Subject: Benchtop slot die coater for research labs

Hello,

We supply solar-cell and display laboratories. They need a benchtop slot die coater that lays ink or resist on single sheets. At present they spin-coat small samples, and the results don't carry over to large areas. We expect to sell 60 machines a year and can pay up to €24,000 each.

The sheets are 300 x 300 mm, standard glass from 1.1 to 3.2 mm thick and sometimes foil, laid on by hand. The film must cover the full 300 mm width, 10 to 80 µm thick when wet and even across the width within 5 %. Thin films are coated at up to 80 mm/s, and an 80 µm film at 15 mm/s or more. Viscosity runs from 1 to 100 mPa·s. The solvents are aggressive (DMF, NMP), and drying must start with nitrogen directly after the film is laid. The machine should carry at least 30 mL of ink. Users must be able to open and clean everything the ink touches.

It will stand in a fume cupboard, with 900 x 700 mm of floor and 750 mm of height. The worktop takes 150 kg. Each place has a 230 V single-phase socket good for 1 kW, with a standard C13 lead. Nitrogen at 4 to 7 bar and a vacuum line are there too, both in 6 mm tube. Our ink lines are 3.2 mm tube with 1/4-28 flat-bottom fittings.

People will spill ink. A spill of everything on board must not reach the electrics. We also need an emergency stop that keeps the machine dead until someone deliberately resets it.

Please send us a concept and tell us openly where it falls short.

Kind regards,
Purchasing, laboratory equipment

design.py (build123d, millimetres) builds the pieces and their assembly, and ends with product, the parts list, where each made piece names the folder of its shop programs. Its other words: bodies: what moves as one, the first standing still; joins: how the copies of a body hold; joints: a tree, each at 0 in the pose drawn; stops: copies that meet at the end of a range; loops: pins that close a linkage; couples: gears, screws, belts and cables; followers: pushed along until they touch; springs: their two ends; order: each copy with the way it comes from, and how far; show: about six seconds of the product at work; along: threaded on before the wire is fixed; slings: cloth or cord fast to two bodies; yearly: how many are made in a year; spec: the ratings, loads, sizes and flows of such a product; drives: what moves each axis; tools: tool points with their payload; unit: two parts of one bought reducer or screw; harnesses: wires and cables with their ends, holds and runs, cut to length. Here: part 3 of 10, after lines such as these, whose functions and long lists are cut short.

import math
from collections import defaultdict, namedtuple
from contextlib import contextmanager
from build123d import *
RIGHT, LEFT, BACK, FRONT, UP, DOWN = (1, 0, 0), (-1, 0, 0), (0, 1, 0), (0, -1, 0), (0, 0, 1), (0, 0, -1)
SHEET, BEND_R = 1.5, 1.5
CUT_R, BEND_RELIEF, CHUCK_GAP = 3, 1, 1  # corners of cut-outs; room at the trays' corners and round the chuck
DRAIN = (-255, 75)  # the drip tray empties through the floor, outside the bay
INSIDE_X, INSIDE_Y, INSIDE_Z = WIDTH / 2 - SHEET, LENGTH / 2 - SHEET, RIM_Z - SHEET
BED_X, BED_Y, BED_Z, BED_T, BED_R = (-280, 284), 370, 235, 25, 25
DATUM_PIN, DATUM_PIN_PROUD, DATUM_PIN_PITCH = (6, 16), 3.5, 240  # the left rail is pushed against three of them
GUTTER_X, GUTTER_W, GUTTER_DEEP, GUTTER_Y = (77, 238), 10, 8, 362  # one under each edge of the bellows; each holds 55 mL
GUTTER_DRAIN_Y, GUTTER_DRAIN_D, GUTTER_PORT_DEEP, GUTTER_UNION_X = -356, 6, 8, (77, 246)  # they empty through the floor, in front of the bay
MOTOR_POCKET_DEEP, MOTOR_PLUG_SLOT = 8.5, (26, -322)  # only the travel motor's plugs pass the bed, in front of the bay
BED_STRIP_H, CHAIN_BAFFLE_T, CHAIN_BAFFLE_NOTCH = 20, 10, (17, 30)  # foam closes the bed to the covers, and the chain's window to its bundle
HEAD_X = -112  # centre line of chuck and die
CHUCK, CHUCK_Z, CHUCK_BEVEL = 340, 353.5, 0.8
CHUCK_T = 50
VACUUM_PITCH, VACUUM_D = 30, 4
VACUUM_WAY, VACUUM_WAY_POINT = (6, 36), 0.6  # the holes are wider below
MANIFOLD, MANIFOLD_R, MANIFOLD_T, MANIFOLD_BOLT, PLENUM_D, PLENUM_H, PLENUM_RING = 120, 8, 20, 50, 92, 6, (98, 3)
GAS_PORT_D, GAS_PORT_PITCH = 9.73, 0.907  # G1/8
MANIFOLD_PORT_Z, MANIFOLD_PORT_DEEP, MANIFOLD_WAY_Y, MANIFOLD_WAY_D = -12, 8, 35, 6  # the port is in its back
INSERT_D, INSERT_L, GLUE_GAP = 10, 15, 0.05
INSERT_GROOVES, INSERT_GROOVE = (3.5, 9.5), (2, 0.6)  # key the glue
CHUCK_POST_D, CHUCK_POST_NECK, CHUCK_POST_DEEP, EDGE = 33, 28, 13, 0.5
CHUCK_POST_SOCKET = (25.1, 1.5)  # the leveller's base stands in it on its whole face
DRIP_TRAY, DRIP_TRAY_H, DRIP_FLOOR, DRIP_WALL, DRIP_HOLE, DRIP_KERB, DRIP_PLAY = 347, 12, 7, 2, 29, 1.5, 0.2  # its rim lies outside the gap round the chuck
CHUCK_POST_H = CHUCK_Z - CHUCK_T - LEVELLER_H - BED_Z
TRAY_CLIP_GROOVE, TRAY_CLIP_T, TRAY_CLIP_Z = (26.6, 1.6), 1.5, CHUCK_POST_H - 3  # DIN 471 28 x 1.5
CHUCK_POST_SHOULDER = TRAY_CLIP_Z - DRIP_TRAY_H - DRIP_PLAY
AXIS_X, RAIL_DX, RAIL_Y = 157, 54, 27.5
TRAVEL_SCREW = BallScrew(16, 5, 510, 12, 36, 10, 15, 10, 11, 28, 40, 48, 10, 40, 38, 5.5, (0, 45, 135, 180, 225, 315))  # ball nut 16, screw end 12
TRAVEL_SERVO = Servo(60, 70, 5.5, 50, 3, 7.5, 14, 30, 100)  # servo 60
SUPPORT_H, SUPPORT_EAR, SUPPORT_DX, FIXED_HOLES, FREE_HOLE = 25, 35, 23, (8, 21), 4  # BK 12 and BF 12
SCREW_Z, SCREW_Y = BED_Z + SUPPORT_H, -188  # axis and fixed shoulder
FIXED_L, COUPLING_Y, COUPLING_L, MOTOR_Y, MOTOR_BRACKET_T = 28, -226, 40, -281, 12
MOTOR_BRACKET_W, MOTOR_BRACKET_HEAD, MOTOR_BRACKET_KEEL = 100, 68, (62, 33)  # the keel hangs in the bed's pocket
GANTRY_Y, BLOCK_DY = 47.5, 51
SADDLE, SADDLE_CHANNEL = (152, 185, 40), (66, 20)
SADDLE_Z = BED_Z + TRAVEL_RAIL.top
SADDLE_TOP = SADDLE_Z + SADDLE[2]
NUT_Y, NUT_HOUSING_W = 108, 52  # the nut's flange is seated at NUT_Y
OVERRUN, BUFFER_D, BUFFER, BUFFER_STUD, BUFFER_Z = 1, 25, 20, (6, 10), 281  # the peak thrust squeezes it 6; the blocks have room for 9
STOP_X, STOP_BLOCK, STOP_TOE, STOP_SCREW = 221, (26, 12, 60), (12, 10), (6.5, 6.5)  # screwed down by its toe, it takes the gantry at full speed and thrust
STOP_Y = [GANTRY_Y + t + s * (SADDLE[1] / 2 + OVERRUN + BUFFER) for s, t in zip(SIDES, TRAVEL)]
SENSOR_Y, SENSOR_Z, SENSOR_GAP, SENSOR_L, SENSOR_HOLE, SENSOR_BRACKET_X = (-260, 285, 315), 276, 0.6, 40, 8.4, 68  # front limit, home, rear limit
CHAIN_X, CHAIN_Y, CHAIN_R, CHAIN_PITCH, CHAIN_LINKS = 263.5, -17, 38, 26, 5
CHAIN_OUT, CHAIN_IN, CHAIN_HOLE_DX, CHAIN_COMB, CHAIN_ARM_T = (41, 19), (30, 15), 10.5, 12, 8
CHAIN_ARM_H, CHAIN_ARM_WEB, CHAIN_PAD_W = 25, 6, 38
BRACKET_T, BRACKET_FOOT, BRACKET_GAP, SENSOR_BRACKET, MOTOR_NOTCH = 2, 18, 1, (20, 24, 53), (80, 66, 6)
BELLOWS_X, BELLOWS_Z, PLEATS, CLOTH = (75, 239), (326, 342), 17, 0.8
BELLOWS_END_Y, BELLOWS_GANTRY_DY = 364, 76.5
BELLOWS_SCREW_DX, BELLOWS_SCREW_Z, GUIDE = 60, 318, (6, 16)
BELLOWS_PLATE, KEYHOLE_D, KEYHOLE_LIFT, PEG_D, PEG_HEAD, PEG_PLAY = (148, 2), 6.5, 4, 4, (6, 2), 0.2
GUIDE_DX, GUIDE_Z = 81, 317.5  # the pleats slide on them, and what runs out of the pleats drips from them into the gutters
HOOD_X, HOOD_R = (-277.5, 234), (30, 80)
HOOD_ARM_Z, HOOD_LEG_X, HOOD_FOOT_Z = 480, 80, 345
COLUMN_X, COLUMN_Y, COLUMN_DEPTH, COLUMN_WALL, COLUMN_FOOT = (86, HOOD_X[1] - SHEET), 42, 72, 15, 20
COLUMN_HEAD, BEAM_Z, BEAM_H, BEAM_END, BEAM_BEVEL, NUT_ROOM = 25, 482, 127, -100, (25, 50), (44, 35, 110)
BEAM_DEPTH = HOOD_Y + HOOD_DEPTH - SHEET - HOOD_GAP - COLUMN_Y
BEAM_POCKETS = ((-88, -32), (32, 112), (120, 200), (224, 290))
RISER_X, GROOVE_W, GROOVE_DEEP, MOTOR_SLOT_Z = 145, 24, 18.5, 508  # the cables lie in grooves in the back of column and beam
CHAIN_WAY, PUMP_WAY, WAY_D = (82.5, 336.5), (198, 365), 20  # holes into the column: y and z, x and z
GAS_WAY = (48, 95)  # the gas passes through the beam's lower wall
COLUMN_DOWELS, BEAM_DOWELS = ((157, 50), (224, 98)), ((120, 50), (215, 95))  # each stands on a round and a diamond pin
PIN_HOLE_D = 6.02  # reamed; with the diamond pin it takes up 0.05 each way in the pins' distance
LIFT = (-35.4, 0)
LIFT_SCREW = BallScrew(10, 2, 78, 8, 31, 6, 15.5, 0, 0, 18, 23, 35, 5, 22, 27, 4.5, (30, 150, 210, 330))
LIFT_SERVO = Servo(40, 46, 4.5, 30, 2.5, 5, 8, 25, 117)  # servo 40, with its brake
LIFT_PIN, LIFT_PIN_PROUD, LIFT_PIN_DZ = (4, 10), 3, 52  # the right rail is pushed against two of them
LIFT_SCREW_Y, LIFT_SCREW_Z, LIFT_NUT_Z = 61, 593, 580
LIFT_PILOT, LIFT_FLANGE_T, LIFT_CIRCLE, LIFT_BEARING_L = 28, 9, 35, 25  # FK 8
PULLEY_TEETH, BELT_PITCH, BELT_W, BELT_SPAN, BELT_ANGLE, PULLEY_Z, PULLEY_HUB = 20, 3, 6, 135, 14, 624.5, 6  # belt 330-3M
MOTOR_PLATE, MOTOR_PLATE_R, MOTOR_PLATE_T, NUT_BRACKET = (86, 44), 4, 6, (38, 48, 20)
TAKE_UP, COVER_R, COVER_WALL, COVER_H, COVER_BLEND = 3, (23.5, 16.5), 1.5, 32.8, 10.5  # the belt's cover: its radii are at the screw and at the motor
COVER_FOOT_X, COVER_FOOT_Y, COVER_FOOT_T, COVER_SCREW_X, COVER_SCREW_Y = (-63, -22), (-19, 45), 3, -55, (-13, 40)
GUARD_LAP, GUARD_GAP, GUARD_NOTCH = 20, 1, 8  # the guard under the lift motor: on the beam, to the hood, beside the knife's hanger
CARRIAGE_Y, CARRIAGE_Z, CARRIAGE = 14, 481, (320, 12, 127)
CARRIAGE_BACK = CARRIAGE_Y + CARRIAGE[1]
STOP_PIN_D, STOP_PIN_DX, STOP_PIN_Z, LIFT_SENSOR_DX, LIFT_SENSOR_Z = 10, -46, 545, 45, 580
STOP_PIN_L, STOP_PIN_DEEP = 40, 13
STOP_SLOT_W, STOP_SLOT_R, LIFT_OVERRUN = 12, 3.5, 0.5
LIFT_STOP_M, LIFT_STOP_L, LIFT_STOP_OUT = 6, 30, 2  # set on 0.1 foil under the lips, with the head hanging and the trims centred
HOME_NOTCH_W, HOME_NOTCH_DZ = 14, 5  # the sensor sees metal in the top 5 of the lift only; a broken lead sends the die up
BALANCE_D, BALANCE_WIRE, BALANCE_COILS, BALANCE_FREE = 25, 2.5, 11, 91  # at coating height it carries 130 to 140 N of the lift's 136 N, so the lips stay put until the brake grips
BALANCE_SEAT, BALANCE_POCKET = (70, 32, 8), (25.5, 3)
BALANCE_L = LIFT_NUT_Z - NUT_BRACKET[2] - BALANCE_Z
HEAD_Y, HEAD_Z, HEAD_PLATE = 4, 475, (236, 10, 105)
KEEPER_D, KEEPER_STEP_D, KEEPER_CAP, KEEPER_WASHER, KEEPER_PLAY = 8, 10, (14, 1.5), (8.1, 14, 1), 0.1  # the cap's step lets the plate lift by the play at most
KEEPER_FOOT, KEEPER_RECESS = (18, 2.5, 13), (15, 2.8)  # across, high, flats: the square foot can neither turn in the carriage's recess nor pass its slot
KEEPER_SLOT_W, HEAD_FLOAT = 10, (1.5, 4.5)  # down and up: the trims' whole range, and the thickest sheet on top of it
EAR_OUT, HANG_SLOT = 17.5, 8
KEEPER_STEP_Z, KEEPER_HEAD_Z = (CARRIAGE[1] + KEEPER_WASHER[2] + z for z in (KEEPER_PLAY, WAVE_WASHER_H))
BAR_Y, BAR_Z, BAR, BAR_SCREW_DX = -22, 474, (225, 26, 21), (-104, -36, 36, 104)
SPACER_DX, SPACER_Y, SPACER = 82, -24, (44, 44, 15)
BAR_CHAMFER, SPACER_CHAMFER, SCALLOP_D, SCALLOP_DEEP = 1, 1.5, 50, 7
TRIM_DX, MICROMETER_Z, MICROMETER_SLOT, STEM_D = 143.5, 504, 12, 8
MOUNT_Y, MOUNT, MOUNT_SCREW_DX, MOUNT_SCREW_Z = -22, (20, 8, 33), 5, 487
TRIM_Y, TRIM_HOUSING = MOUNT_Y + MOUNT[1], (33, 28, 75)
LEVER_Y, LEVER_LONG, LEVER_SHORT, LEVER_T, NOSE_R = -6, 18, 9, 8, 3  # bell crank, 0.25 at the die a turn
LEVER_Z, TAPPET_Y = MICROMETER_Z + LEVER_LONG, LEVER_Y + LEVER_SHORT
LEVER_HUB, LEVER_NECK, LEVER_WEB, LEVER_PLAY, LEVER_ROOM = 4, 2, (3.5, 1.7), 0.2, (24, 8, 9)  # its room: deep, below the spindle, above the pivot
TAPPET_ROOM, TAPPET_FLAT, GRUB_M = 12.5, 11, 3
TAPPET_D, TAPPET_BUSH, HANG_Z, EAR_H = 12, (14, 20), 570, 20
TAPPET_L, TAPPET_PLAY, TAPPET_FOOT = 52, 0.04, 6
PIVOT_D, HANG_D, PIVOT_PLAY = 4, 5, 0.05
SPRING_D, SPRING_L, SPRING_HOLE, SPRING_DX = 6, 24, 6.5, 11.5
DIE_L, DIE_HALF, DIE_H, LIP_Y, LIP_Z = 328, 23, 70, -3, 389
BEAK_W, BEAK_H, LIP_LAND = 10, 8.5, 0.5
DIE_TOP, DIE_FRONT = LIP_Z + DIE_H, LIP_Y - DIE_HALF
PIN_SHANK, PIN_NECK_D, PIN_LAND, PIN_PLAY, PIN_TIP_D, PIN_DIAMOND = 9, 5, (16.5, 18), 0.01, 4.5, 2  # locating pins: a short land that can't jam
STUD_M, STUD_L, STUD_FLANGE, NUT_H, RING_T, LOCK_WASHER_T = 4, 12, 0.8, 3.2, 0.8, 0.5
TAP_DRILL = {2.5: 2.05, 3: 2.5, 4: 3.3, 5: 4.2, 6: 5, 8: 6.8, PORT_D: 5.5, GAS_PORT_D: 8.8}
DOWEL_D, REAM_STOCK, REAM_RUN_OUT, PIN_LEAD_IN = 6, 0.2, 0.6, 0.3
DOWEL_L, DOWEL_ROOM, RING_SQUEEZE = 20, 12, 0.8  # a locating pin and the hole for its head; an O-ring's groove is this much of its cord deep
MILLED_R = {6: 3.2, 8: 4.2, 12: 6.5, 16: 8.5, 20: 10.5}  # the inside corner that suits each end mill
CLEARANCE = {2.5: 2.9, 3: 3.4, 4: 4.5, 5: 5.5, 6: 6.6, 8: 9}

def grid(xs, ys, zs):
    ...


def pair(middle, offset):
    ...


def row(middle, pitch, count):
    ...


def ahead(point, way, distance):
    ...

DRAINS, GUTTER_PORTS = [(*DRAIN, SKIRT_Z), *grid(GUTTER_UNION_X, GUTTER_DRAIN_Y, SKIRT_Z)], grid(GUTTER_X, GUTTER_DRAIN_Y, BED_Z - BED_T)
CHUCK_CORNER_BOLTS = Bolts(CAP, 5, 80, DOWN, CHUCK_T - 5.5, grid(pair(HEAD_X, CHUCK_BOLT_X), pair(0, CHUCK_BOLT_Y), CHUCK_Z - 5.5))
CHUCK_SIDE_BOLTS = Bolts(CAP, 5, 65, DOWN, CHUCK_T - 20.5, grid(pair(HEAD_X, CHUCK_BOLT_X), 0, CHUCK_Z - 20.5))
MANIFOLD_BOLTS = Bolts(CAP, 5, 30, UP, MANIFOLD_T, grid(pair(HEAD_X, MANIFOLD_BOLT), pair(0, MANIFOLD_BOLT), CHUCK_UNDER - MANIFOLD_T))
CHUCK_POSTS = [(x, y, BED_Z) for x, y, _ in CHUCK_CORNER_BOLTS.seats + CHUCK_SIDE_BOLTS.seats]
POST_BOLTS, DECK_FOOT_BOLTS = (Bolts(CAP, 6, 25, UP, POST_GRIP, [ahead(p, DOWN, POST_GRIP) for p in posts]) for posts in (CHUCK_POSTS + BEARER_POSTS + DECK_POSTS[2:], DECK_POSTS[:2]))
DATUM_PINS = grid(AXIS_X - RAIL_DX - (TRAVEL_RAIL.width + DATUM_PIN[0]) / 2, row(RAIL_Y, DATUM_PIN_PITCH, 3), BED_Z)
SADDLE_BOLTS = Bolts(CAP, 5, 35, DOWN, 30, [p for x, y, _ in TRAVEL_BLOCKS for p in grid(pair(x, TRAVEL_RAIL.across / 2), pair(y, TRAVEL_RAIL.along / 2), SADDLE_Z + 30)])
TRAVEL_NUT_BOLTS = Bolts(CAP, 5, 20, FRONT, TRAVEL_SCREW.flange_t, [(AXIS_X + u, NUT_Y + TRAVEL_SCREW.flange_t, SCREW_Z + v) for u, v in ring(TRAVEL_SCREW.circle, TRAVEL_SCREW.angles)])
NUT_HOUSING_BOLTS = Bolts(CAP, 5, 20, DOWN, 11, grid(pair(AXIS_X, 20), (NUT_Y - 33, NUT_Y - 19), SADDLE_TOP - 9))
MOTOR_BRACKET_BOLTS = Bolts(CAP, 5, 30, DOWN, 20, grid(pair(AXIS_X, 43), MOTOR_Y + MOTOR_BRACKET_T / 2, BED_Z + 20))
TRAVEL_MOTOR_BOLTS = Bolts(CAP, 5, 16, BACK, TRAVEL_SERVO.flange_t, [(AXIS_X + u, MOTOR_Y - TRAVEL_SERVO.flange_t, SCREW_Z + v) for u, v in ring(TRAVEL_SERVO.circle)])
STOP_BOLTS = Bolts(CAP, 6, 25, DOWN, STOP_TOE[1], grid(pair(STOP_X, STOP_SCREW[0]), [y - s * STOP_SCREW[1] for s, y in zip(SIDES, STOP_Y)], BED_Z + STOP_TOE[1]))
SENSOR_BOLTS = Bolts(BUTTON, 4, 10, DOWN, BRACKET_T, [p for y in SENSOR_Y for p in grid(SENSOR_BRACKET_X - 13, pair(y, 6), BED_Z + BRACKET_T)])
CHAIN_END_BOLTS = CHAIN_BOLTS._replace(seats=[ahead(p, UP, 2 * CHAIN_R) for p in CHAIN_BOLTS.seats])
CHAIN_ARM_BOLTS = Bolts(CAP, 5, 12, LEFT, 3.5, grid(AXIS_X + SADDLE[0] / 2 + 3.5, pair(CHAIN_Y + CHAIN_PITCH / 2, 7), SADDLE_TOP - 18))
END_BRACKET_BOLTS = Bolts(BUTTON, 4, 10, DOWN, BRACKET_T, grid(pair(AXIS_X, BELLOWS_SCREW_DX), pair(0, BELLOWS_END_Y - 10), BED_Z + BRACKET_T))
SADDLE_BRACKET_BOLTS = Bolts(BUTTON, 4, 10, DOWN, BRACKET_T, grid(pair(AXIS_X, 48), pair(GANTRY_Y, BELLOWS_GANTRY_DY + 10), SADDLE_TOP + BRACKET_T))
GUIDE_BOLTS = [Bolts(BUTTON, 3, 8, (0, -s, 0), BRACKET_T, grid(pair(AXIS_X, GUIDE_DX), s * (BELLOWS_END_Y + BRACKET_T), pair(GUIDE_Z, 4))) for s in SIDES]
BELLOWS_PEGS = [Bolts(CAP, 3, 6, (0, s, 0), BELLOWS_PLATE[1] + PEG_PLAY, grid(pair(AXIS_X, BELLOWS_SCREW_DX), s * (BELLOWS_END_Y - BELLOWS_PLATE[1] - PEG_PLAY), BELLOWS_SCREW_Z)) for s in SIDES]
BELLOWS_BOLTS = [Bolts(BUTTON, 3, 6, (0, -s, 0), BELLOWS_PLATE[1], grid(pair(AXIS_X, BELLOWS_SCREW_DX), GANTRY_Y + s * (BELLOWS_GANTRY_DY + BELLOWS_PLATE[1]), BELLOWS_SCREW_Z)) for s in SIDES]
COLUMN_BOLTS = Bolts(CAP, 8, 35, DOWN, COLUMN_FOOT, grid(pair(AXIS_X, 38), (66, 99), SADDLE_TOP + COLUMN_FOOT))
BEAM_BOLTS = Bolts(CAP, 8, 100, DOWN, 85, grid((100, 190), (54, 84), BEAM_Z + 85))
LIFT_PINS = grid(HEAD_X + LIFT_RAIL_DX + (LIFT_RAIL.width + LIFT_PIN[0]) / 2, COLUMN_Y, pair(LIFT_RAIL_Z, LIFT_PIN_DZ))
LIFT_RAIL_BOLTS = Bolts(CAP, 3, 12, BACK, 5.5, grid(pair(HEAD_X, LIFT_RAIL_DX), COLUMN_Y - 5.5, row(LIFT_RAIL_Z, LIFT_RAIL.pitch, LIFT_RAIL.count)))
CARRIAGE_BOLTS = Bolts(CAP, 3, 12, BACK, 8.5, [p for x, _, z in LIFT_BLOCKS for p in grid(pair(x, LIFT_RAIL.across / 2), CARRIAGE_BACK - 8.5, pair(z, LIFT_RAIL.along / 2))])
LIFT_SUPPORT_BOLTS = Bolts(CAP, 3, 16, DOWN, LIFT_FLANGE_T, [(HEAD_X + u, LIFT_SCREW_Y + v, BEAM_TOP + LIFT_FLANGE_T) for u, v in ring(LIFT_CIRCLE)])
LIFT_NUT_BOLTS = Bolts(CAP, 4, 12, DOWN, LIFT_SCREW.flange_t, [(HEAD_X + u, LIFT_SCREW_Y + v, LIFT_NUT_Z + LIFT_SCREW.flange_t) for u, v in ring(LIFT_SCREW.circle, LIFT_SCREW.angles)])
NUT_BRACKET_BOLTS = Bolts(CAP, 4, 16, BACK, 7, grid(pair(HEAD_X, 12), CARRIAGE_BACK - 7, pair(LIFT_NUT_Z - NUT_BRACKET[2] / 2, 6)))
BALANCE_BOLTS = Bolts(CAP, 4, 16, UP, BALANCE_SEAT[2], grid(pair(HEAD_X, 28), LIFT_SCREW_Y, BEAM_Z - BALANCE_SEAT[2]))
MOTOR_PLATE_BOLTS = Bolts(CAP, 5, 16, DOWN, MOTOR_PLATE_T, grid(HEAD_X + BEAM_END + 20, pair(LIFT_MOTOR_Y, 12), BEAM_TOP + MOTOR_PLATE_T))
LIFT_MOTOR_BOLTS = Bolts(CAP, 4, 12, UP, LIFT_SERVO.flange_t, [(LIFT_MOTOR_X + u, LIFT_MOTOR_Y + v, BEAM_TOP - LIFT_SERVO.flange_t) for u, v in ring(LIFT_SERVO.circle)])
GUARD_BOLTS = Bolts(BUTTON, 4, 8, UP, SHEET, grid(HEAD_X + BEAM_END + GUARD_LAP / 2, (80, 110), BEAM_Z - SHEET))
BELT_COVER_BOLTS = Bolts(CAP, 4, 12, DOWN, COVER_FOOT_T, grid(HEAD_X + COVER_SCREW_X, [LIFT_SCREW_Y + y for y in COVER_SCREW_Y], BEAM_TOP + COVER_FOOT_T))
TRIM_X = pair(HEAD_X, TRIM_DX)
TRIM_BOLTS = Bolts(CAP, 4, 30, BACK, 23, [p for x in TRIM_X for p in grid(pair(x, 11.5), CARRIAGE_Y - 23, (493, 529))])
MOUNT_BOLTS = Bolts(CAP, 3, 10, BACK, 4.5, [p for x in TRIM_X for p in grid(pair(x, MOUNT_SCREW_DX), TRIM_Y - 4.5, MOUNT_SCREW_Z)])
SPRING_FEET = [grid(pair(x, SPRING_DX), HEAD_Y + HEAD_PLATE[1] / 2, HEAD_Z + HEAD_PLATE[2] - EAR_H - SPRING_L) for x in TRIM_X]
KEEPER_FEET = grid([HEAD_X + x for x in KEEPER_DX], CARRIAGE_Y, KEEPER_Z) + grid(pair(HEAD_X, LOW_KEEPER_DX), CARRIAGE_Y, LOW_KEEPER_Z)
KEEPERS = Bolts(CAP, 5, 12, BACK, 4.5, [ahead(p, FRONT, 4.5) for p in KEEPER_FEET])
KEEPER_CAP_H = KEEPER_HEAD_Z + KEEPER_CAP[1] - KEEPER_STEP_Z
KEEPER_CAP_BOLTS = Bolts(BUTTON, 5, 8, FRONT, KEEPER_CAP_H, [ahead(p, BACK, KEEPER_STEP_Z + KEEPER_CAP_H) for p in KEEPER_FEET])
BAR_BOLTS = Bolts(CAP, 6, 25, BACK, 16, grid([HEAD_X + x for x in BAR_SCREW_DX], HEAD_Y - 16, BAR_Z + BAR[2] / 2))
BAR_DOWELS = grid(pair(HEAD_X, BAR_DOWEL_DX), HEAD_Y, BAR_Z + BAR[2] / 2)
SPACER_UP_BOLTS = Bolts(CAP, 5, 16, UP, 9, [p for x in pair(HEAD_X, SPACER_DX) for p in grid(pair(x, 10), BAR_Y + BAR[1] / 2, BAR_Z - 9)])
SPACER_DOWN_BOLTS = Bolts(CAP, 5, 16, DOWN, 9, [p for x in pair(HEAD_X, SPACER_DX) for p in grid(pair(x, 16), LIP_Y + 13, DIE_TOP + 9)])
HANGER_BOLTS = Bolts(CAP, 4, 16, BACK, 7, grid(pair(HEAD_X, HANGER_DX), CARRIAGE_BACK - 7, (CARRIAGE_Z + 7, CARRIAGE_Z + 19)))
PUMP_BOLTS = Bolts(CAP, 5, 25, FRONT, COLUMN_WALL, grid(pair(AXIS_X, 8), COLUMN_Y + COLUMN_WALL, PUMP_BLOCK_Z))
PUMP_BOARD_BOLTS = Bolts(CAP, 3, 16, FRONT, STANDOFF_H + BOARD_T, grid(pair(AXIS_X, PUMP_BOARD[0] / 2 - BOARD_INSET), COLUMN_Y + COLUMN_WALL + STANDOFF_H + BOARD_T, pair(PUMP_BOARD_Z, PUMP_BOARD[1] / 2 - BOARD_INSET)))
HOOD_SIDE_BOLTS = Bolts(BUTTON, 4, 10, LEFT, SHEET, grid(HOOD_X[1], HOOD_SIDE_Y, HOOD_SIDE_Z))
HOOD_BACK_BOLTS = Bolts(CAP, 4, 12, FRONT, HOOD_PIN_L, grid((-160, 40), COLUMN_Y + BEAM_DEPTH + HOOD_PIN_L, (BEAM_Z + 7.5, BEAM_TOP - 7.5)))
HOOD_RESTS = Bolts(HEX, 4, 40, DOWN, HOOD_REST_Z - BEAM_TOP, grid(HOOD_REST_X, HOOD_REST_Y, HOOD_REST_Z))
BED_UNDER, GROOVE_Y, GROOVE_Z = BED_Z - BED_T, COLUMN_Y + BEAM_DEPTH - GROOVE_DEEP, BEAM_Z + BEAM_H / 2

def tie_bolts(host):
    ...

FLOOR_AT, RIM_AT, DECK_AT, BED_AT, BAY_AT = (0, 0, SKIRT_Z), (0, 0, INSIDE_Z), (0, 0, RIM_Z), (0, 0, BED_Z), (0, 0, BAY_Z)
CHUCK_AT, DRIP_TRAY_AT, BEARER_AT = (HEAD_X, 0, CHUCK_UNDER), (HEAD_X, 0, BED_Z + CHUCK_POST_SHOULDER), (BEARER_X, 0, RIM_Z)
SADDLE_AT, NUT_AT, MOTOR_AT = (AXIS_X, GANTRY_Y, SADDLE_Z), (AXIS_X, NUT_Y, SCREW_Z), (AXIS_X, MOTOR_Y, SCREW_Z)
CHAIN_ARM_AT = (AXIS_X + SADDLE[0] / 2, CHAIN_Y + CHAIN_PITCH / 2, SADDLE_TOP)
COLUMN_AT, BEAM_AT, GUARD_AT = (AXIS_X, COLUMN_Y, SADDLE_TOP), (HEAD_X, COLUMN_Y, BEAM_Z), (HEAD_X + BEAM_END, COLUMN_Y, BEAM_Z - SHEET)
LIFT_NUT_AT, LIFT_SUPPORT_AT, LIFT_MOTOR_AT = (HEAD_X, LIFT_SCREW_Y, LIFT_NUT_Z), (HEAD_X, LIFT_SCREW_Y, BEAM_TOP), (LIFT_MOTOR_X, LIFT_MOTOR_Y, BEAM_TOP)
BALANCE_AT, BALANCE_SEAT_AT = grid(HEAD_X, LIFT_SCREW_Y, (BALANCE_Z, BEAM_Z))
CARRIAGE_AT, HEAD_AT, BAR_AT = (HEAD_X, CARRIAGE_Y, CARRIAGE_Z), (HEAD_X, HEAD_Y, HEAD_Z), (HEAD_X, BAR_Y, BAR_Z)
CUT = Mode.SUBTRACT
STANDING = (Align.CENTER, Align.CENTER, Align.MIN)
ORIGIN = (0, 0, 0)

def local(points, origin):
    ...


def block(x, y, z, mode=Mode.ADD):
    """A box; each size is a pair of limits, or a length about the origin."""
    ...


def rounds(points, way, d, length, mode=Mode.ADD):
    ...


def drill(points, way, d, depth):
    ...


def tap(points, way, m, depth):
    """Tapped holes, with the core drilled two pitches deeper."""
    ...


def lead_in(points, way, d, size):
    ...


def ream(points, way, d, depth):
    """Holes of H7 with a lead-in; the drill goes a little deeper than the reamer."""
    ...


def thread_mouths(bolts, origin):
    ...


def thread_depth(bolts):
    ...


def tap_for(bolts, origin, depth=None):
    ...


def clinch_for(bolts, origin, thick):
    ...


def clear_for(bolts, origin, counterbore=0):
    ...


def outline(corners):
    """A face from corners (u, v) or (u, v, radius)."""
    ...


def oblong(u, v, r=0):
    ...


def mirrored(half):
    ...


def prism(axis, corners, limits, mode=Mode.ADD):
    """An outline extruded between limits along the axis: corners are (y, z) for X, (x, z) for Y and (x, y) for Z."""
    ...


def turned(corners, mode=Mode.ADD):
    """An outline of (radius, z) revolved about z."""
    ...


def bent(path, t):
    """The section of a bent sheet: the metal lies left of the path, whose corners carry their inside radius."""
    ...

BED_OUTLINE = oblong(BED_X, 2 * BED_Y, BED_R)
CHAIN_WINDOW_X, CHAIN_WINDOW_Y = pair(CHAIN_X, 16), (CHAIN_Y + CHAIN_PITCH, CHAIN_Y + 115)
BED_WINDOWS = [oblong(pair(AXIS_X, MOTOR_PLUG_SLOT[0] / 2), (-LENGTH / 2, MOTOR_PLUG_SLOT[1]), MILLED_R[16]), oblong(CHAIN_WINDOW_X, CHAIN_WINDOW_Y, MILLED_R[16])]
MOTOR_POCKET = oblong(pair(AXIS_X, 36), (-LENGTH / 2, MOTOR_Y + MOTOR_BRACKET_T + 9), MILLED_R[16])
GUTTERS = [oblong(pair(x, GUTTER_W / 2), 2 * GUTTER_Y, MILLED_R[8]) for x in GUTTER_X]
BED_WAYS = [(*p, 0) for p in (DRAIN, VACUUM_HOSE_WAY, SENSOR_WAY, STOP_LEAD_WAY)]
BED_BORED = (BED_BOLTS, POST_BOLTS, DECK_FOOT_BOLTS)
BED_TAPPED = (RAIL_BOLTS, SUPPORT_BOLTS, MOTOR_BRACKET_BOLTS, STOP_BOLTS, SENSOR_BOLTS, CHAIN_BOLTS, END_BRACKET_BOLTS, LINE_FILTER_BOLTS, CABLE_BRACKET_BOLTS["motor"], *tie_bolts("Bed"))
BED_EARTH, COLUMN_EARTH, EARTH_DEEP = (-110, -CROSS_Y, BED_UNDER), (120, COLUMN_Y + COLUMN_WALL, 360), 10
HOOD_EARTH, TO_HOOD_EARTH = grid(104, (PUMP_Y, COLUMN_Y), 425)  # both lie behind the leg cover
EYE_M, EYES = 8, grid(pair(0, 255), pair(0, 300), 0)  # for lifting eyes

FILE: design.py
def make_bed():
    with BuildPart() as bed:
        prism("Z", BED_OUTLINE, (-BED_T, 0))
        for window in BED_WINDOWS:
            prism("Z", window, (-BED_T, 0), CUT)
        drill(BED_WAYS, DOWN, WAY_D, BED_T)
        prism("Z", MOTOR_POCKET, (-MOTOR_POCKET_DEEP, 0), CUT)
        for gutter in GUTTERS:
            prism("Z", gutter, (-GUTTER_DEEP, 0), CUT)
        for d, deep in ((GAS_PORT_D, GUTTER_PORT_DEEP), (TAP_DRILL[GAS_PORT_D], GUTTER_PORT_DEEP + 2), (GUTTER_DRAIN_D, BED_T)):  # G1/8 ports
            drill(local(GUTTER_PORTS, BED_AT), UP, d, deep)
        for bolts in BED_BORED:
            clear_for(bolts, BED_AT, BED_T - bolts.grip)
        for bolts in BED_TAPPED:
            tap_for(bolts, BED_AT)
        drill(local(DATUM_PINS, BED_AT), DOWN, DATUM_PIN[0], DATUM_PIN[1] - DATUM_PIN_PROUD)
        lead_in(local(DATUM_PINS, BED_AT), DOWN, DATUM_PIN[0], PIN_LEAD_IN)
        tap(EYES, DOWN, EYE_M, BED_T)
        tap(local([BED_EARTH], BED_AT), UP, STUD_M, EARTH_DEEP)
    return bed.part


def make_chain_baffle():
    wide, deep = CHAIN_BAFFLE_NOTCH
    with BuildPart() as baffle:
        prism("Z", oblong([x - CHAIN_X for x in CHAIN_WINDOW_X], (CHAIN_WINDOW_Y[0] - CHAIN_WINDOW_Y[1], 0), MILLED_R[16]), (0, CHAIN_BAFFLE_T))
        prism("Z", oblong(wide, 2 * deep, wide / 2), (0, CHAIN_BAFFLE_T), CUT)
    return baffle.part


def make_chuck_post():
    with BuildPart() as post:
        rounds([ORIGIN], UP, CHUCK_POST_D, CHUCK_POST_SHOULDER)
        rounds([ORIGIN], UP, CHUCK_POST_NECK, CHUCK_POST_H + CHUCK_POST_SOCKET[1])
        ends = post.edges().filter_by(GeomType.CIRCLE).group_by(Axis.Z)
        chamfer(ends[0] + ends[-1], EDGE)
        tap([ORIGIN], UP, POST_BOLTS.m, thread_depth(POST_BOLTS))
        turned(oblong((TRAY_CLIP_GROOVE[0] / 2, CHUCK_POST_NECK), (TRAY_CLIP_Z, TRAY_CLIP_Z + TRAY_CLIP_GROOVE[1])), CUT)
        drill([(0, 0, CHUCK_POST_H)], UP, *CHUCK_POST_SOCKET)
        tap([(0, 0, CHUCK_POST_H)], DOWN, CHUCK_CORNER_BOLTS.m, CHUCK_POST_DEEP)
    return post.part


def make_drip_tray():
    """Catches what runs off the stone; it lies on the posts' shoulders, with a kerb round each."""
    posts, inside, r = [(x - HEAD_X, y, 0) for x, y, _ in CHUCK_POSTS], DRIP_TRAY - 2 * DRIP_WALL, MILLED_R[8]
    with BuildPart() as pan:
        prism("Z", oblong(DRIP_TRAY, DRIP_TRAY, r + DRIP_WALL), (0, DRIP_TRAY_H))
        prism("Z", oblong(inside, inside, r), (DRIP_FLOOR, DRIP_TRAY_H), CUT)
        rounds(posts, UP, DRIP_HOLE + 2 * DRIP_KERB, DRIP_TRAY_H)
        drill(posts, UP, DRIP_HOLE, DRIP_TRAY_H)
        drill([(DRAIN[0] - HEAD_X, DRAIN[1], 0)], UP, GAS_PORT_D, DRIP_FLOOR)  # G1/8 port
    return pan.part


VACUUM_HOLES = grid(row(0, VACUUM_PITCH, 3), row(0, VACUUM_PITCH, 3), 0)


def make_chuck():
    with BuildPart() as chuck:
        block(CHUCK, CHUCK, (0, CHUCK_T))
        chamfer(chuck.edges().group_by(Axis.Z)[-1], CHUCK_BEVEL)
        drill(VACUUM_HOLES, UP, VACUUM_D, CHUCK_T)
        drill(VACUUM_HOLES, UP, *VACUUM_WAY)
        with Locations(*[ahead(p, UP, VACUUM_WAY[1]) for p in VACUUM_HOLES]):
            Cone(VACUUM_WAY[0] / 2, VACUUM_D / 2, VACUUM_WAY_POINT, align=STANDING, mode=CUT)
        for bolts in (CHUCK_CORNER_BOLTS, CHUCK_SIDE_BOLTS):
            clear_for(bolts, CHUCK_AT, CHUCK_T - bolts.grip)
        drill(thread_mouths(MANIFOLD_BOLTS, CHUCK_AT), UP, INSERT_D, INSERT_L + 1)
    return chuck.part


def make_chuck_insert():
    r, (wide, deep) = INSERT_D / 2 - GLUE_GAP, INSERT_GROOVE
    with BuildPart() as insert:
        rounds([ORIGIN], UP, 2 * r, INSERT_L)
        chamfer(insert.edges().group_by(Axis.Z)[-1], EDGE)
        for z in INSERT_GROOVES:
            turned(oblong((r - deep, r), (z, z + wide)), CUT)
        tap([ORIGIN], UP, MANIFOLD_BOLTS.m, INSERT_L)
    return insert.part


MANIFOLD_PORT = (0, MANIFOLD / 2, MANIFOLD_PORT_Z)


def make_vacuum_manifold():
    bore, cord = PLENUM_RING
    with BuildPart() as manifold:
        prism("Z", oblong(MANIFOLD, MANIFOLD, MANIFOLD_R), (-MANIFOLD_T, 0))
        drill([ORIGIN], DOWN, PLENUM_D, PLENUM_H)
        turned(oblong((bore / 2 - 0.5, bore / 2 + cord + 0.5), (-RING_SQUEEZE * cord, 0)), CUT)
        drill([(0, MANIFOLD_WAY_Y, 0)], DOWN, MANIFOLD_WAY_D, MANIFOLD_WAY_D / 2 + 1 - MANIFOLD_PORT_Z)
        drill([MANIFOLD_PORT], FRONT, GAS_PORT_D, MANIFOLD_PORT_DEEP)  # G1/8 port
        drill([MANIFOLD_PORT], FRONT, TAP_DRILL[GAS_PORT_D], MANIFOLD_PORT_DEEP + 2)
        drill([MANIFOLD_PORT], FRONT, MANIFOLD_WAY_D - 1, MANIFOLD / 2 - MANIFOLD_WAY_Y)
        clear_for(MANIFOLD_BOLTS, CHUCK_AT)
    return manifold.part


# ================================================================ travel axis
def make_saddle():
    with BuildPart() as saddle:
        block(SADDLE[0], SADDLE[1], (0, SADDLE[2]))
        block(SADDLE_CHANNEL[0], SADDLE[1], (0, SADDLE_CHANNEL[1]), CUT)
        for bolts in (SADDLE_BOLTS, NUT_HOUSING_BOLTS):
            clear_for(bolts, SADDLE_AT, SADDLE[2] - bolts.grip)
        for bolts in (COLUMN_BOLTS, CHAIN_ARM_BOLTS, SADDLE_BRACKET_BOLTS):
            tap_for(bolts, SADDLE_AT)
        ream(local([(x, y, SADDLE_TOP) for x, y in COLUMN_DOWELS], SADDLE_AT), DOWN, DOWEL_D, PIN_SHANK)
    return saddle.part


def make_nut_housing():
    with BuildPart() as housing:
        block(NUT_HOUSING_W, (-TRAVEL_SCREW.nut_l, 0), (-TRAVEL_SCREW.flats / 2, SADDLE_Z + SADDLE_CHANNEL[1] - SCREW_Z))
        ream([ORIGIN], FRONT, TRAVEL_SCREW.nut_d, TRAVEL_SCREW.nut_l)  # nut housing 16
        tap_for(TRAVEL_NUT_BOLTS, NUT_AT)
        tap_for(NUT_HOUSING_BOLTS, NUT_AT)
    return housing.part


def make_motor_bracket():
    sole, seat = -SUPPORT_H, MOTOR_BRACKET_BOLTS.grip - SUPPORT_H
    keel, ear, head = MOTOR_BRACKET_KEEL[0] / 2, MOTOR_BRACKET_W / 2, MOTOR_BRACKET_HEAD / 2
    with BuildPart() as bracket:
        prism("Y", mirrored([(keel, -MOTOR_BRACKET_KEEL[1], 2), (keel, sole, MILLED_R[8]), (ear, sole), (ear, seat, 1), (head, seat, MILLED_R[8]), (head, head, 3)]), (0, MOTOR_BRACKET_T))
        ream([ORIGIN], BACK, TRAVEL_SERVO.spigot, MOTOR_BRACKET_T)  # servo 60 input
        tap_for(TRAVEL_MOTOR_BOLTS, MOTOR_AT, MOTOR_BRACKET_T)
        clear_for(MOTOR_BRACKET_BOLTS, MOTOR_AT)
    return bracket.part

def make_stop_block():
    (wide, thick, high), (toe, toe_h) = STOP_BLOCK, STOP_TOE
    with BuildPart() as stop:
        block(wide, (-toe, thick), (0, high))
        block(wide, (-toe, 0), (toe_h, high), CUT)
        clear_for(STOP_BOLTS, (STOP_X, STOP_Y[1], BED_Z))
        tap([(0, 0, BUFFER_Z - BED_Z)], BACK, BUFFER_STUD[0], thick)
    return stop.part


def make_sensor_bracket():
    foot, wide, high = SENSOR_BRACKET
    with BuildPart() as bracket:
        prism("Y", bent([(-foot, 0), (0, 0, BRACKET_T), (0, high)], BRACKET_T), wide)
        drill([(0, 0, SENSOR_Z - BED_Z)], LEFT, SENSOR_HOLE, BRACKET_T)  # sensor bracket M8
        clear_for(SENSOR_BOLTS, (SENSOR_BRACKET_X, SENSOR_Y[0], BED_Z))
    return bracket.part


def make_chain_arm():
    reach, top = CHAIN_X - CHAIN_ARM_AT[0], BED_Z + 2 * CHAIN_R - SADDLE_TOP
    near, far = pair(reach, CHAIN_PAD_W / 2)
    with BuildPart() as arm:
        prism("Y", [(0, -CHAIN_ARM_H), (CHAIN_ARM_T, -CHAIN_ARM_H), (CHAIN_ARM_T, -CHAIN_ARM_WEB, MILLED_R[8]), (far, -CHAIN_ARM_WEB),
                    (far, top), (near, top), (near, 0, MILLED_R[8]), (0, 0)], CHAIN_PITCH)
        clear_for(CHAIN_ARM_BOLTS, CHAIN_ARM_AT, CHAIN_ARM_T - CHAIN_ARM_BOLTS.grip)  # the heads stay out of the chain's lane
        tap(grid(pair(reach, CHAIN_HOLE_DX), 0, top), DOWN, CHAIN_END_BOLTS.m, top + CHAIN_ARM_WEB)
    return arm.part


def bellows_bracket(side):
    """Stands on the bed and takes the fixed end of a bellows and of both guides."""
    at = (AXIS_X, side * BELLOWS_END_Y, BED_Z)
    section = bent([(BRACKET_T - BRACKET_FOOT, 0), (BRACKET_T, 0, BRACKET_T), (BRACKET_T, INSIDE_Z - BRACKET_GAP - BED_Z)], BRACKET_T)
    with BuildPart() as bracket:
        prism("X", [(side * u, v, r) for u, v, r in section], 2 * (GUIDE_DX + BRACKET_T) + GUIDE[0])
        if side < 0:
            wide, high, r = MOTOR_NOTCH
            prism("Y", oblong(wide, 2 * high, r), 3 * BRACKET_FOOT, CUT)  # passes over the motor
        clear_for(END_BRACKET_BOLTS, at)
        clear_for(GUIDE_BOLTS[side > 0], at)
        clinch_for(BELLOWS_PEGS[side > 0], at, BRACKET_T)
    return bracket.part


def make_front_lane_bracket():
    return bellows_bracket(-1)


def make_rear_lane_bracket():
    return bellows_bracket(1)


def make_saddle_bracket():
    at = (AXIS_X, GANTRY_Y - BELLOWS_GANTRY_DY, SADDLE_TOP)
    with BuildPart() as bracket:
        prism("X", bent([(BRACKET_T - BRACKET_FOOT, 0), (BRACKET_T, 0, BRACKET_T), (BRACKET_T, HOOD_FOOT_Z - BRACKET_GAP - SADDLE_TOP)], BRACKET_T), SADDLE[0])
        clear_for(SADDLE_BRACKET_BOLTS, at)
        clinch_for(BELLOWS_BOLTS[0], at, BRACKET_T)
    return bracket.part


def make_bellows_plate():
    """Hangs on two pegs by its keyholes: unhooked, the bellows is pushed back to grease the rails and the screw."""
    (wide, thick), r = BELLOWS_PLATE, (PEG_D + PEG_PLAY) / 2
    with BuildPart() as plate:
        prism("Y", oblong(wide, (-KEYHOLE_LIFT - KEYHOLE_D, BELLOWS_Z[1] - BELLOWS_SCREW_Z), thick), (-thick, 0))
        for x in pair(0, BELLOWS_SCREW_DX):
            prism("Y", oblong(pair(x, r), (-KEYHOLE_LIFT - r, PEG_D / 2), r), (-thick, 0), CUT)
            drill([(x, 0, -KEYHOLE_LIFT + (KEYHOLE_D - PEG_HEAD[0]) / 2)], FRONT, KEYHOLE_D, thick)
    return plate.part


def make_lane_guide():
    with BuildPart() as bar:
        block(GUIDE[0], 2 * BELLOWS_END_Y, GUIDE[1])
        for bolts in GUIDE_BOLTS:
            tap_for(bolts, (AXIS_X - GUIDE_DX, 0, GUIDE_Z))
    return bar.part


# ================================================================ column, beam and lift
def make_column():
    (x0, x1), high = [x - AXIS_X for x in COLUMN_X], BEAM_Z - SADDLE_TOP
    with BuildPart() as column:
        block((x0, x1), (0, COLUMN_DEPTH), (0, high))
        prism("Y", oblong((x0 + COLUMN_WALL, x1 - COLUMN_WALL), (COLUMN_FOOT, high - COLUMN_HEAD), MILLED_R[20]), (COLUMN_WALL, COLUMN_DEPTH), CUT)
        drill(local([(PUMP_WAY[0], COLUMN_Y, PUMP_WAY[1])], COLUMN_AT), BACK, WAY_D, COLUMN_WALL)
        drill(local([(COLUMN_X[1], *CHAIN_WAY)], COLUMN_AT), LEFT, WAY_D, 2 * COLUMN_WALL)
        block(pair(RISER_X - AXIS_X, GROOVE_W / 2), (GROOVE_Y - COLUMN_Y, COLUMN_DEPTH), (high / 2, high), CUT)
        clear_for(COLUMN_BOLTS, COLUMN_AT)
        clear_for(PUMP_BOLTS, COLUMN_AT)
        for bolts in (BEAM_BOLTS, HOOD_SIDE_BOLTS):
            tap_for(bolts, COLUMN_AT)
        tap_for(PUMP_BOARD_BOLTS, COLUMN_AT, COLUMN_WALL)
        for bolts, deep in zip(tie_bolts("Column"), (COLUMN_FOOT, COLUMN_WALL, None, None)):
            tap_for(bolts, COLUMN_AT, deep)
        tap(local([COLUMN_EARTH], COLUMN_AT), FRONT, STUD_M, COLUMN_WALL)
        tap(local([TO_HOOD_EARTH], COLUMN_AT), BACK, STUD_M, EARTH_DEEP)
        ream(local([(x, y, SADDLE_TOP) for x, y in COLUMN_DOWELS], COLUMN_AT), UP, PIN_HOLE_D, DOWEL_ROOM)
        ream(local([(x, y, BEAM_Z) for x, y in BEAM_DOWELS], COLUMN_AT), DOWN, DOWEL_D, PIN_SHANK)
    return column.part


def make_beam():
    right, screw_y, groove = COLUMN_X[1] - HEAD_X, LIFT_SCREW_Y - COLUMN_Y, (BEAM_DEPTH - GROOVE_DEEP, BEAM_DEPTH)
    with BuildPart() as beam:
        prism("Y", [(BEAM_END, 0), (right, 0), (right, BEAM_H - BEAM_BEVEL[1]), (right - BEAM_BEVEL[0], BEAM_H), (BEAM_END, BEAM_H)], (0, BEAM_DEPTH))
        for pocket in BEAM_POCKETS:
            prism("Y", oblong(pocket, (COLUMN_WALL, BEAM_H - COLUMN_WALL), MILLED_R[20]), (COLUMN_WALL, BEAM_DEPTH), CUT)
        block((BEAM_END, BEAM_POCKETS[-1][0] + 1), groove, pair(BEAM_H / 2, GROOVE_W / 2), CUT)
        block(pair(RISER_X - HEAD_X, GROOVE_W / 2), groove, (0, BEAM_H / 2), CUT)
        block((BEAM_END, BEAM_POCKETS[0][0] + 1), (COLUMN_WALL, BEAM_DEPTH), (MOTOR_SLOT_Z - BEAM_Z, (BEAM_H + GROOVE_W) / 2), CUT)  # to the lift motor's plugs
        prism("Y", oblong(NUT_ROOM[0], 2 * NUT_ROOM[2], MILLED_R[12]), (0, NUT_ROOM[1]), CUT)
        ream([(0, screw_y, BEAM_H)], DOWN, LIFT_PILOT, 20)
        drill(local([(*GAS_WAY, BEAM_Z)], BEAM_AT), UP, GAS_PORT_D, COLUMN_WALL)  # G1/8 port
        clear_for(BEAM_BOLTS, BEAM_AT, BEAM_H - BEAM_BOLTS.grip)
        clear_for(PUMP_BOLTS, BEAM_AT)
        for bolts in (LIFT_RAIL_BOLTS, LIFT_SUPPORT_BOLTS, BELT_COVER_BOLTS, GUARD_BOLTS, BALANCE_BOLTS, HOOD_SIDE_BOLTS, HOOD_BACK_BOLTS, HOOD_RESTS, *tie_bolts("Beam")):
            tap_for(bolts, BEAM_AT)
        tap_for(MOTOR_PLATE_BOLTS, BEAM_AT, COLUMN_WALL + 2)
        ream(local([(x, y, BEAM_Z) for x, y in BEAM_DOWELS], BEAM_AT), UP, PIN_HOLE_D, DOWEL_ROOM)
        ream(local(LIFT_PINS, BEAM_AT), BACK, LIFT_PIN[0], LIFT_PIN[1] - LIFT_PIN_PROUD)
        pin = [(STOP_PIN_DX, 0, STOP_PIN_Z - BEAM_Z)]
        ream(pin, BACK, STOP_PIN_D, STOP_PIN_DEEP)
        drill(pin, BACK, CLEARANCE[5], COLUMN_WALL)  # lets the air out, and a punch in
        drill([(LIFT_SENSOR_DX, 0, LIFT_SENSOR_Z - BEAM_Z)], BACK, SENSOR_HOLE, COLUMN_WALL)
    return beam.part


def make_lift_guard():
    """Shuts the hood's underside below the lift motor."""
    left, front, back = HOOD_X[0] + SHEET + GUARD_GAP - GUARD_AT[0], CARRIAGE_BACK + 2 * GUARD_GAP - COLUMN_Y, BEAM_DEPTH - GUARD_GAP
    corners = [(left, front), (-GUARD_NOTCH, front), (-GUARD_NOTCH, 0), (GUARD_LAP, 0), (GUARD_LAP, back), (left, back)]
    with BuildPart() as guard:
        prism("Z", [(x, y, CUT_R) for x, y in corners], (0, SHEET))
        clear_for(GUARD_BOLTS, GUARD_AT)
    return guard.part


def make_belt_cover():
    """Closes belt and pulleys in; the origin is on the screw's axis, on top of the beam."""
    large, small = COVER_R
    flare = math.tan(math.pi / 4 + math.asin((large - small) / BELT_SPAN) / 2)
    with BuildPart() as cover:
        with BuildSketch() as plan:
            add(outline(mirrored([(large * flare, -large, large), (small / flare, BELT_SPAN + small, small)])), rotation=90 - BELT_ANGLE)
        extrude(amount=COVER_H)
        fillet(cover.edges().group_by(Axis.Z)[-1], COVER_BLEND)
        offset(amount=-COVER_WALL, openings=cover.faces().sort_by(Axis.Z)[0])
        block((-2 * BELT_SPAN, COVER_FOOT_X[0]), BELT_SPAN, (0, MOTOR_PLATE_T + EDGE), CUT)  # over the motor's plate
        with BuildSketch():
            add(outline(oblong(COVER_FOOT_X, COVER_FOOT_Y, 3)))
            offset(plan.sketch, -COVER_WALL, mode=CUT)
        extrude(amount=COVER_FOOT_T)
        clear_for(BELT_COVER_BOLTS, LIFT_SUPPORT_AT)
    return cover.part


def make_lift_motor_plate():
    long, wide = MOTOR_PLATE
    with BuildPart() as plate:
        prism("Z", oblong((-wide / 2, long - wide / 2), wide, MOTOR_PLATE_R), (0, MOTOR_PLATE_T))
        ream([ORIGIN], UP, LIFT_SERVO.spigot, MOTOR_PLATE_T)  # servo 40 input
        tap_for(LIFT_MOTOR_BOLTS, LIFT_MOTOR_AT)
        with BuildSketch():
            with Locations(*[p[:2] for p in local(MOTOR_PLATE_BOLTS.seats, LIFT_MOTOR_AT)]):
                SlotCenterToCenter(2 * TAKE_UP, CLEARANCE[MOTOR_PLATE_BOLTS.m])
        extrude(amount=MOTOR_PLATE_T, mode=CUT)
    return plate.part


def make_lift_nut_bracket():
    (wide, deep, high), front = NUT_BRACKET, CARRIAGE_BACK - LIFT_SCREW_Y
    with BuildPart() as bracket:
        block(wide, (front, front + deep), (-high, 0))
        ream([ORIGIN], DOWN, LIFT_SCREW.nut_d, high)
        tap_for(LIFT_NUT_BOLTS, LIFT_NUT_AT)
        tap_for(NUT_BRACKET_BOLTS, LIFT_NUT_AT)
    return bracket.part


def make_balance_seat():
    """Bridges the nut's room under the beam; the spring stands in its pocket, round the lift's screw."""
    wide, deep, thick = BALANCE_SEAT
    with BuildPart() as seat:
        prism("Z", oblong(wide, deep, CUT_R), (-thick, 0))
        drill([ORIGIN], DOWN, *BALANCE_POCKET)
        clear_for(BALANCE_BOLTS, BALANCE_SEAT_AT)
    return seat.part


def make_balance_spring():
    return sleeve(BALANCE_D - 2 * BALANCE_WIRE, BALANCE_D, (0, BALANCE_L))  # the room that its coils take


def make_lift_carriage():
    wide, thick, high = CARRIAGE
    under, over = pair(STOP_PIN_Z - CARRIAGE_Z, STOP_PIN_D / 2)
    down, up = (KEEPER_D / 2 + z for z in HEAD_FLOAT)
    with BuildPart() as plate:
        prism("Y", oblong(wide, (0, high), CUT_R), (0, thick))
        prism("Y", oblong(pair(STOP_PIN_DX, STOP_SLOT_W / 2), (under - LIFT_OVERRUN, over - LIFT[0] + LIFT_STOP_OUT), STOP_SLOT_R), (0, thick), CUT)
        drill([(STOP_PIN_DX, thick / 2, high)], DOWN, LIFT_STOP_M, high - over)  # tapped for the stop screw
        prism("Y", oblong(pair(LIFT_SENSOR_DX, HOME_NOTCH_W / 2), (LIFT_SENSOR_Z + HOME_NOTCH_DZ - CARRIAGE_Z, 2 * high), MILLED_R[8]), (0, thick), CUT)
        for x, _, z in local(KEEPER_FEET, CARRIAGE_AT):
            prism("Y", oblong(pair(x, KEEPER_SLOT_W / 2), (z - down, z + up), MILLED_R[8]), (0, thick), CUT)
            low, top = z - KEEPER_RECESS[0] / 2 - HEAD_FLOAT[0], z + KEEPER_RECESS[0] / 2 + HEAD_FLOAT[1]
            prism("Y", oblong(pair(x, KEEPER_RECESS[0] / 2), (low if low > 0 else -high, top), MILLED_R[6]), (0, KEEPER_RECESS[1]), CUT)
        for bolts in (CARRIAGE_BOLTS, NUT_BRACKET_BOLTS, HANGER_BOLTS):
            clear_for(bolts, CARRIAGE_AT, thick - bolts.grip)
        tap_for(TRIM_BOLTS, CARRIAGE_AT, thick)
    return plate.part


# ================================================================ head and gap trim
def make_head_plate():
    """Hangs by its ears on the two tappet pins, in a hole on the left and a slot on the right."""
    wide, thick, high = HEAD_PLATE
    half = [(wide / 2, 0), (wide / 2, high - EAR_H, MILLED_R[12]), (TRIM_DX + EAR_OUT, high - EAR_H, CUT_R), (TRIM_DX + EAR_OUT, high, CUT_R)]
    r = (HANG_D + PIVOT_PLAY) / 2
    with BuildPart() as plate:
        prism("Y", mirrored(half), (0, thick))
        ream([(-TRIM_DX, 0, HANG_Z - HEAD_Z)], BACK, 2 * r, thick)
        prism("Y", oblong(pair(TRIM_DX, HANG_SLOT / 2), pair(HANG_Z - HEAD_Z, r), r), (0, thick), CUT)
        clear_for(KEEPERS, HEAD_AT, thick - KEEPERS.grip)
        tap_for(BAR_BOLTS, HEAD_AT)
        ream(local(BAR_DOWELS, HEAD_AT), BACK, DOWEL_D, thick)
    return plate.part


def make_trim_housing():
    (wide, deep, high), (room, below, above) = TRIM_HOUSING, LEVER_ROOM
    at, tappet = (TRIM_X[0], TRIM_Y, CARRIAGE_Z), (0, TAPPET_Y - TRIM_Y, high)
    with BuildPart() as housing:
        block(wide, (0, deep), (0, high))
        prism("Y", oblong(LEVER_T + LEVER_PLAY, (MICROMETER_Z - below - CARRIAGE_Z, LEVER_Z + above - CARRIAGE_Z), MILLED_R[6]), (0, room), CUT)
        ream([tappet], DOWN, *TAPPET_BUSH)
        drill([tappet], DOWN, TAPPET_ROOM, high + CARRIAGE_Z - LEVER_Z)
        drill(local(SPRING_FEET[0], at), UP, SPRING_HOLE, SPRING_L)
        ream([(-wide / 2, LEVER_Y - TRIM_Y, LEVER_Z - CARRIAGE_Z)], RIGHT, PIVOT_D, wide)
        clear_for(TRIM_BOLTS, at, deep - TRIM_BOLTS.grip)
        tap_for(MOUNT_BOLTS, at)
    return housing.part


def make_micrometer_mount():
    wide, thick, high = MOUNT
    with BuildPart() as mount:
        block(wide, (0, thick), (0, high))
        ream([(0, 0, MICROMETER_Z - CARRIAGE_Z)], BACK, STEM_D, thick)
        drill([(0, thick / 2, high)], DOWN, GRUB_M, high + CARRIAGE_Z - MICROMETER_Z)  # set screw on the stem
        clear_for(MOUNT_BOLTS, (TRIM_X[0], MOUNT_Y, CARRIAGE_Z), thick - MOUNT_BOLTS.grip)
    return mount.part


def make_trim_lever():
    hub, neck, (web, web_r) = LEVER_HUB, LEVER_NECK, LEVER_WEB
    with BuildPart() as lever:
        with BuildSketch(Plane.YZ) as side:
            add(outline([(-hub, hub, hub), (-neck, -LEVER_LONG), (neck, -LEVER_LONG), (web, -NOSE_R, web_r), (LEVER_SHORT, -NOSE_R), (LEVER_SHORT, neck / 2), (neck, hub, hub)]))
            with Locations((0, -LEVER_LONG), (LEVER_SHORT, 0)):
                Circle(NOSE_R)
            necks = [v for v in side.vertices() if v.Y < NOSE_R - LEVER_LONG and abs(v.X) < NOSE_R - 0.1 or LEVER_SHORT - NOSE_R < v.X < LEVER_SHORT and v.Y > 0]
            fillet(necks, neck)
        extrude(amount=LEVER_T / 2, both=True)
        drill([(-LEVER_T / 2, 0, 0)], RIGHT, PIVOT_D + PIVOT_PLAY, LEVER_T)
    return lever.part


def make_tappet():
    r, pin = (TAPPET_D - TAPPET_PLAY) / 2, HANG_Z - LEVER_Z - NOSE_R
    with BuildPart() as tappet:
        turned([(0, 0), (TAPPET_FOOT / 2, 0), (r, TAPPET_FOOT / 2), (r, TAPPET_L - EDGE), (r - EDGE, TAPPET_L), (0, TAPPET_L)])
        block(TAPPET_D, (HEAD_Y - LEVER_PLAY - TAPPET_Y, TAPPET_D), (pin - TAPPET_FLAT, TAPPET_L), CUT)
        drill([(0, -TAPPET_D / 2, pin)], BACK, HANG_D, TAPPET_D)
    return tappet.part


def make_keeper_post():
    """It passes a slot in the carriage from the front; screwed to the head plate, its spring draws the two together."""
    across, high, flats = KEEPER_FOOT
    with BuildPart() as post:
        rounds([ORIGIN], UP, across, high)
        block(flats, flats, (0, high), Mode.INTERSECT)
        rounds([ORIGIN], UP, KEEPER_D, KEEPER_STEP_Z)
        drill([ORIGIN], UP, KEEPERS.m, KEEPER_STEP_Z)  # tapped through
    return post.part


def make_keeper_cap():
    across, high = KEEPER_CAP
    with BuildPart() as cap:
        rounds([ORIGIN], UP, KEEPER_STEP_D, KEEPER_CAP_H)
        rounds([(0, 0, KEEPER_CAP_H)], DOWN, across, high)
        drill([ORIGIN], UP, CLEARANCE[KEEPER_CAP_BOLTS.m], KEEPER_CAP_H)
    return cap.part


def make_die_bar():
    wide, deep, high = BAR
    with BuildPart() as bar:
        block(wide, (0, deep), (0, high))
        chamfer(bar.edges().filter_by(Axis.Z).group_by(Axis.Y)[0], BAR_CHAMFER)
        drill([(0, SCALLOP_DEEP - SCALLOP_D / 2, 0)], UP, SCALLOP_D, high)  # scallop behind the feed tube
        clear_for(BAR_BOLTS, BAR_AT, deep - BAR_BOLTS.grip)
        tap_for(SPACER_UP_BOLTS, BAR_AT)
        ream(local(BAR_DOWELS, BAR_AT), FRONT, DOWEL_D + PIVOT_PLAY, DOWEL_ROOM)
    return bar.part


def make_die_spacer():
    wide, deep, high = SPACER
    with BuildPart() as spacer:
        block(wide, (0, deep), (0, high))
        chamfer(spacer.edges().filter_by(Axis.Z), SPACER_CHAMFER)
        for bolts in (SPACER_UP_BOLTS, SPACER_DOWN_BOLTS):
            clear_for(bolts, (HEAD_X + SPACER_DX, SPACER_Y, DIE_TOP), high - bolts.grip)
    return spacer.part


# ================================================================ slot die
def die_half(side):
    """The origin is the middle of the lip, on the lapped mating face."""
    section = [(0, 0), (LIP_LAND, 0), (BEAK_W, BEAK_H), (DIE_HALF, BEAK_H), (DIE_HALF, DIE_H), (0, DIE_H)]
    prism("X", [(side * y, z) for y, z in section], DIE_L)
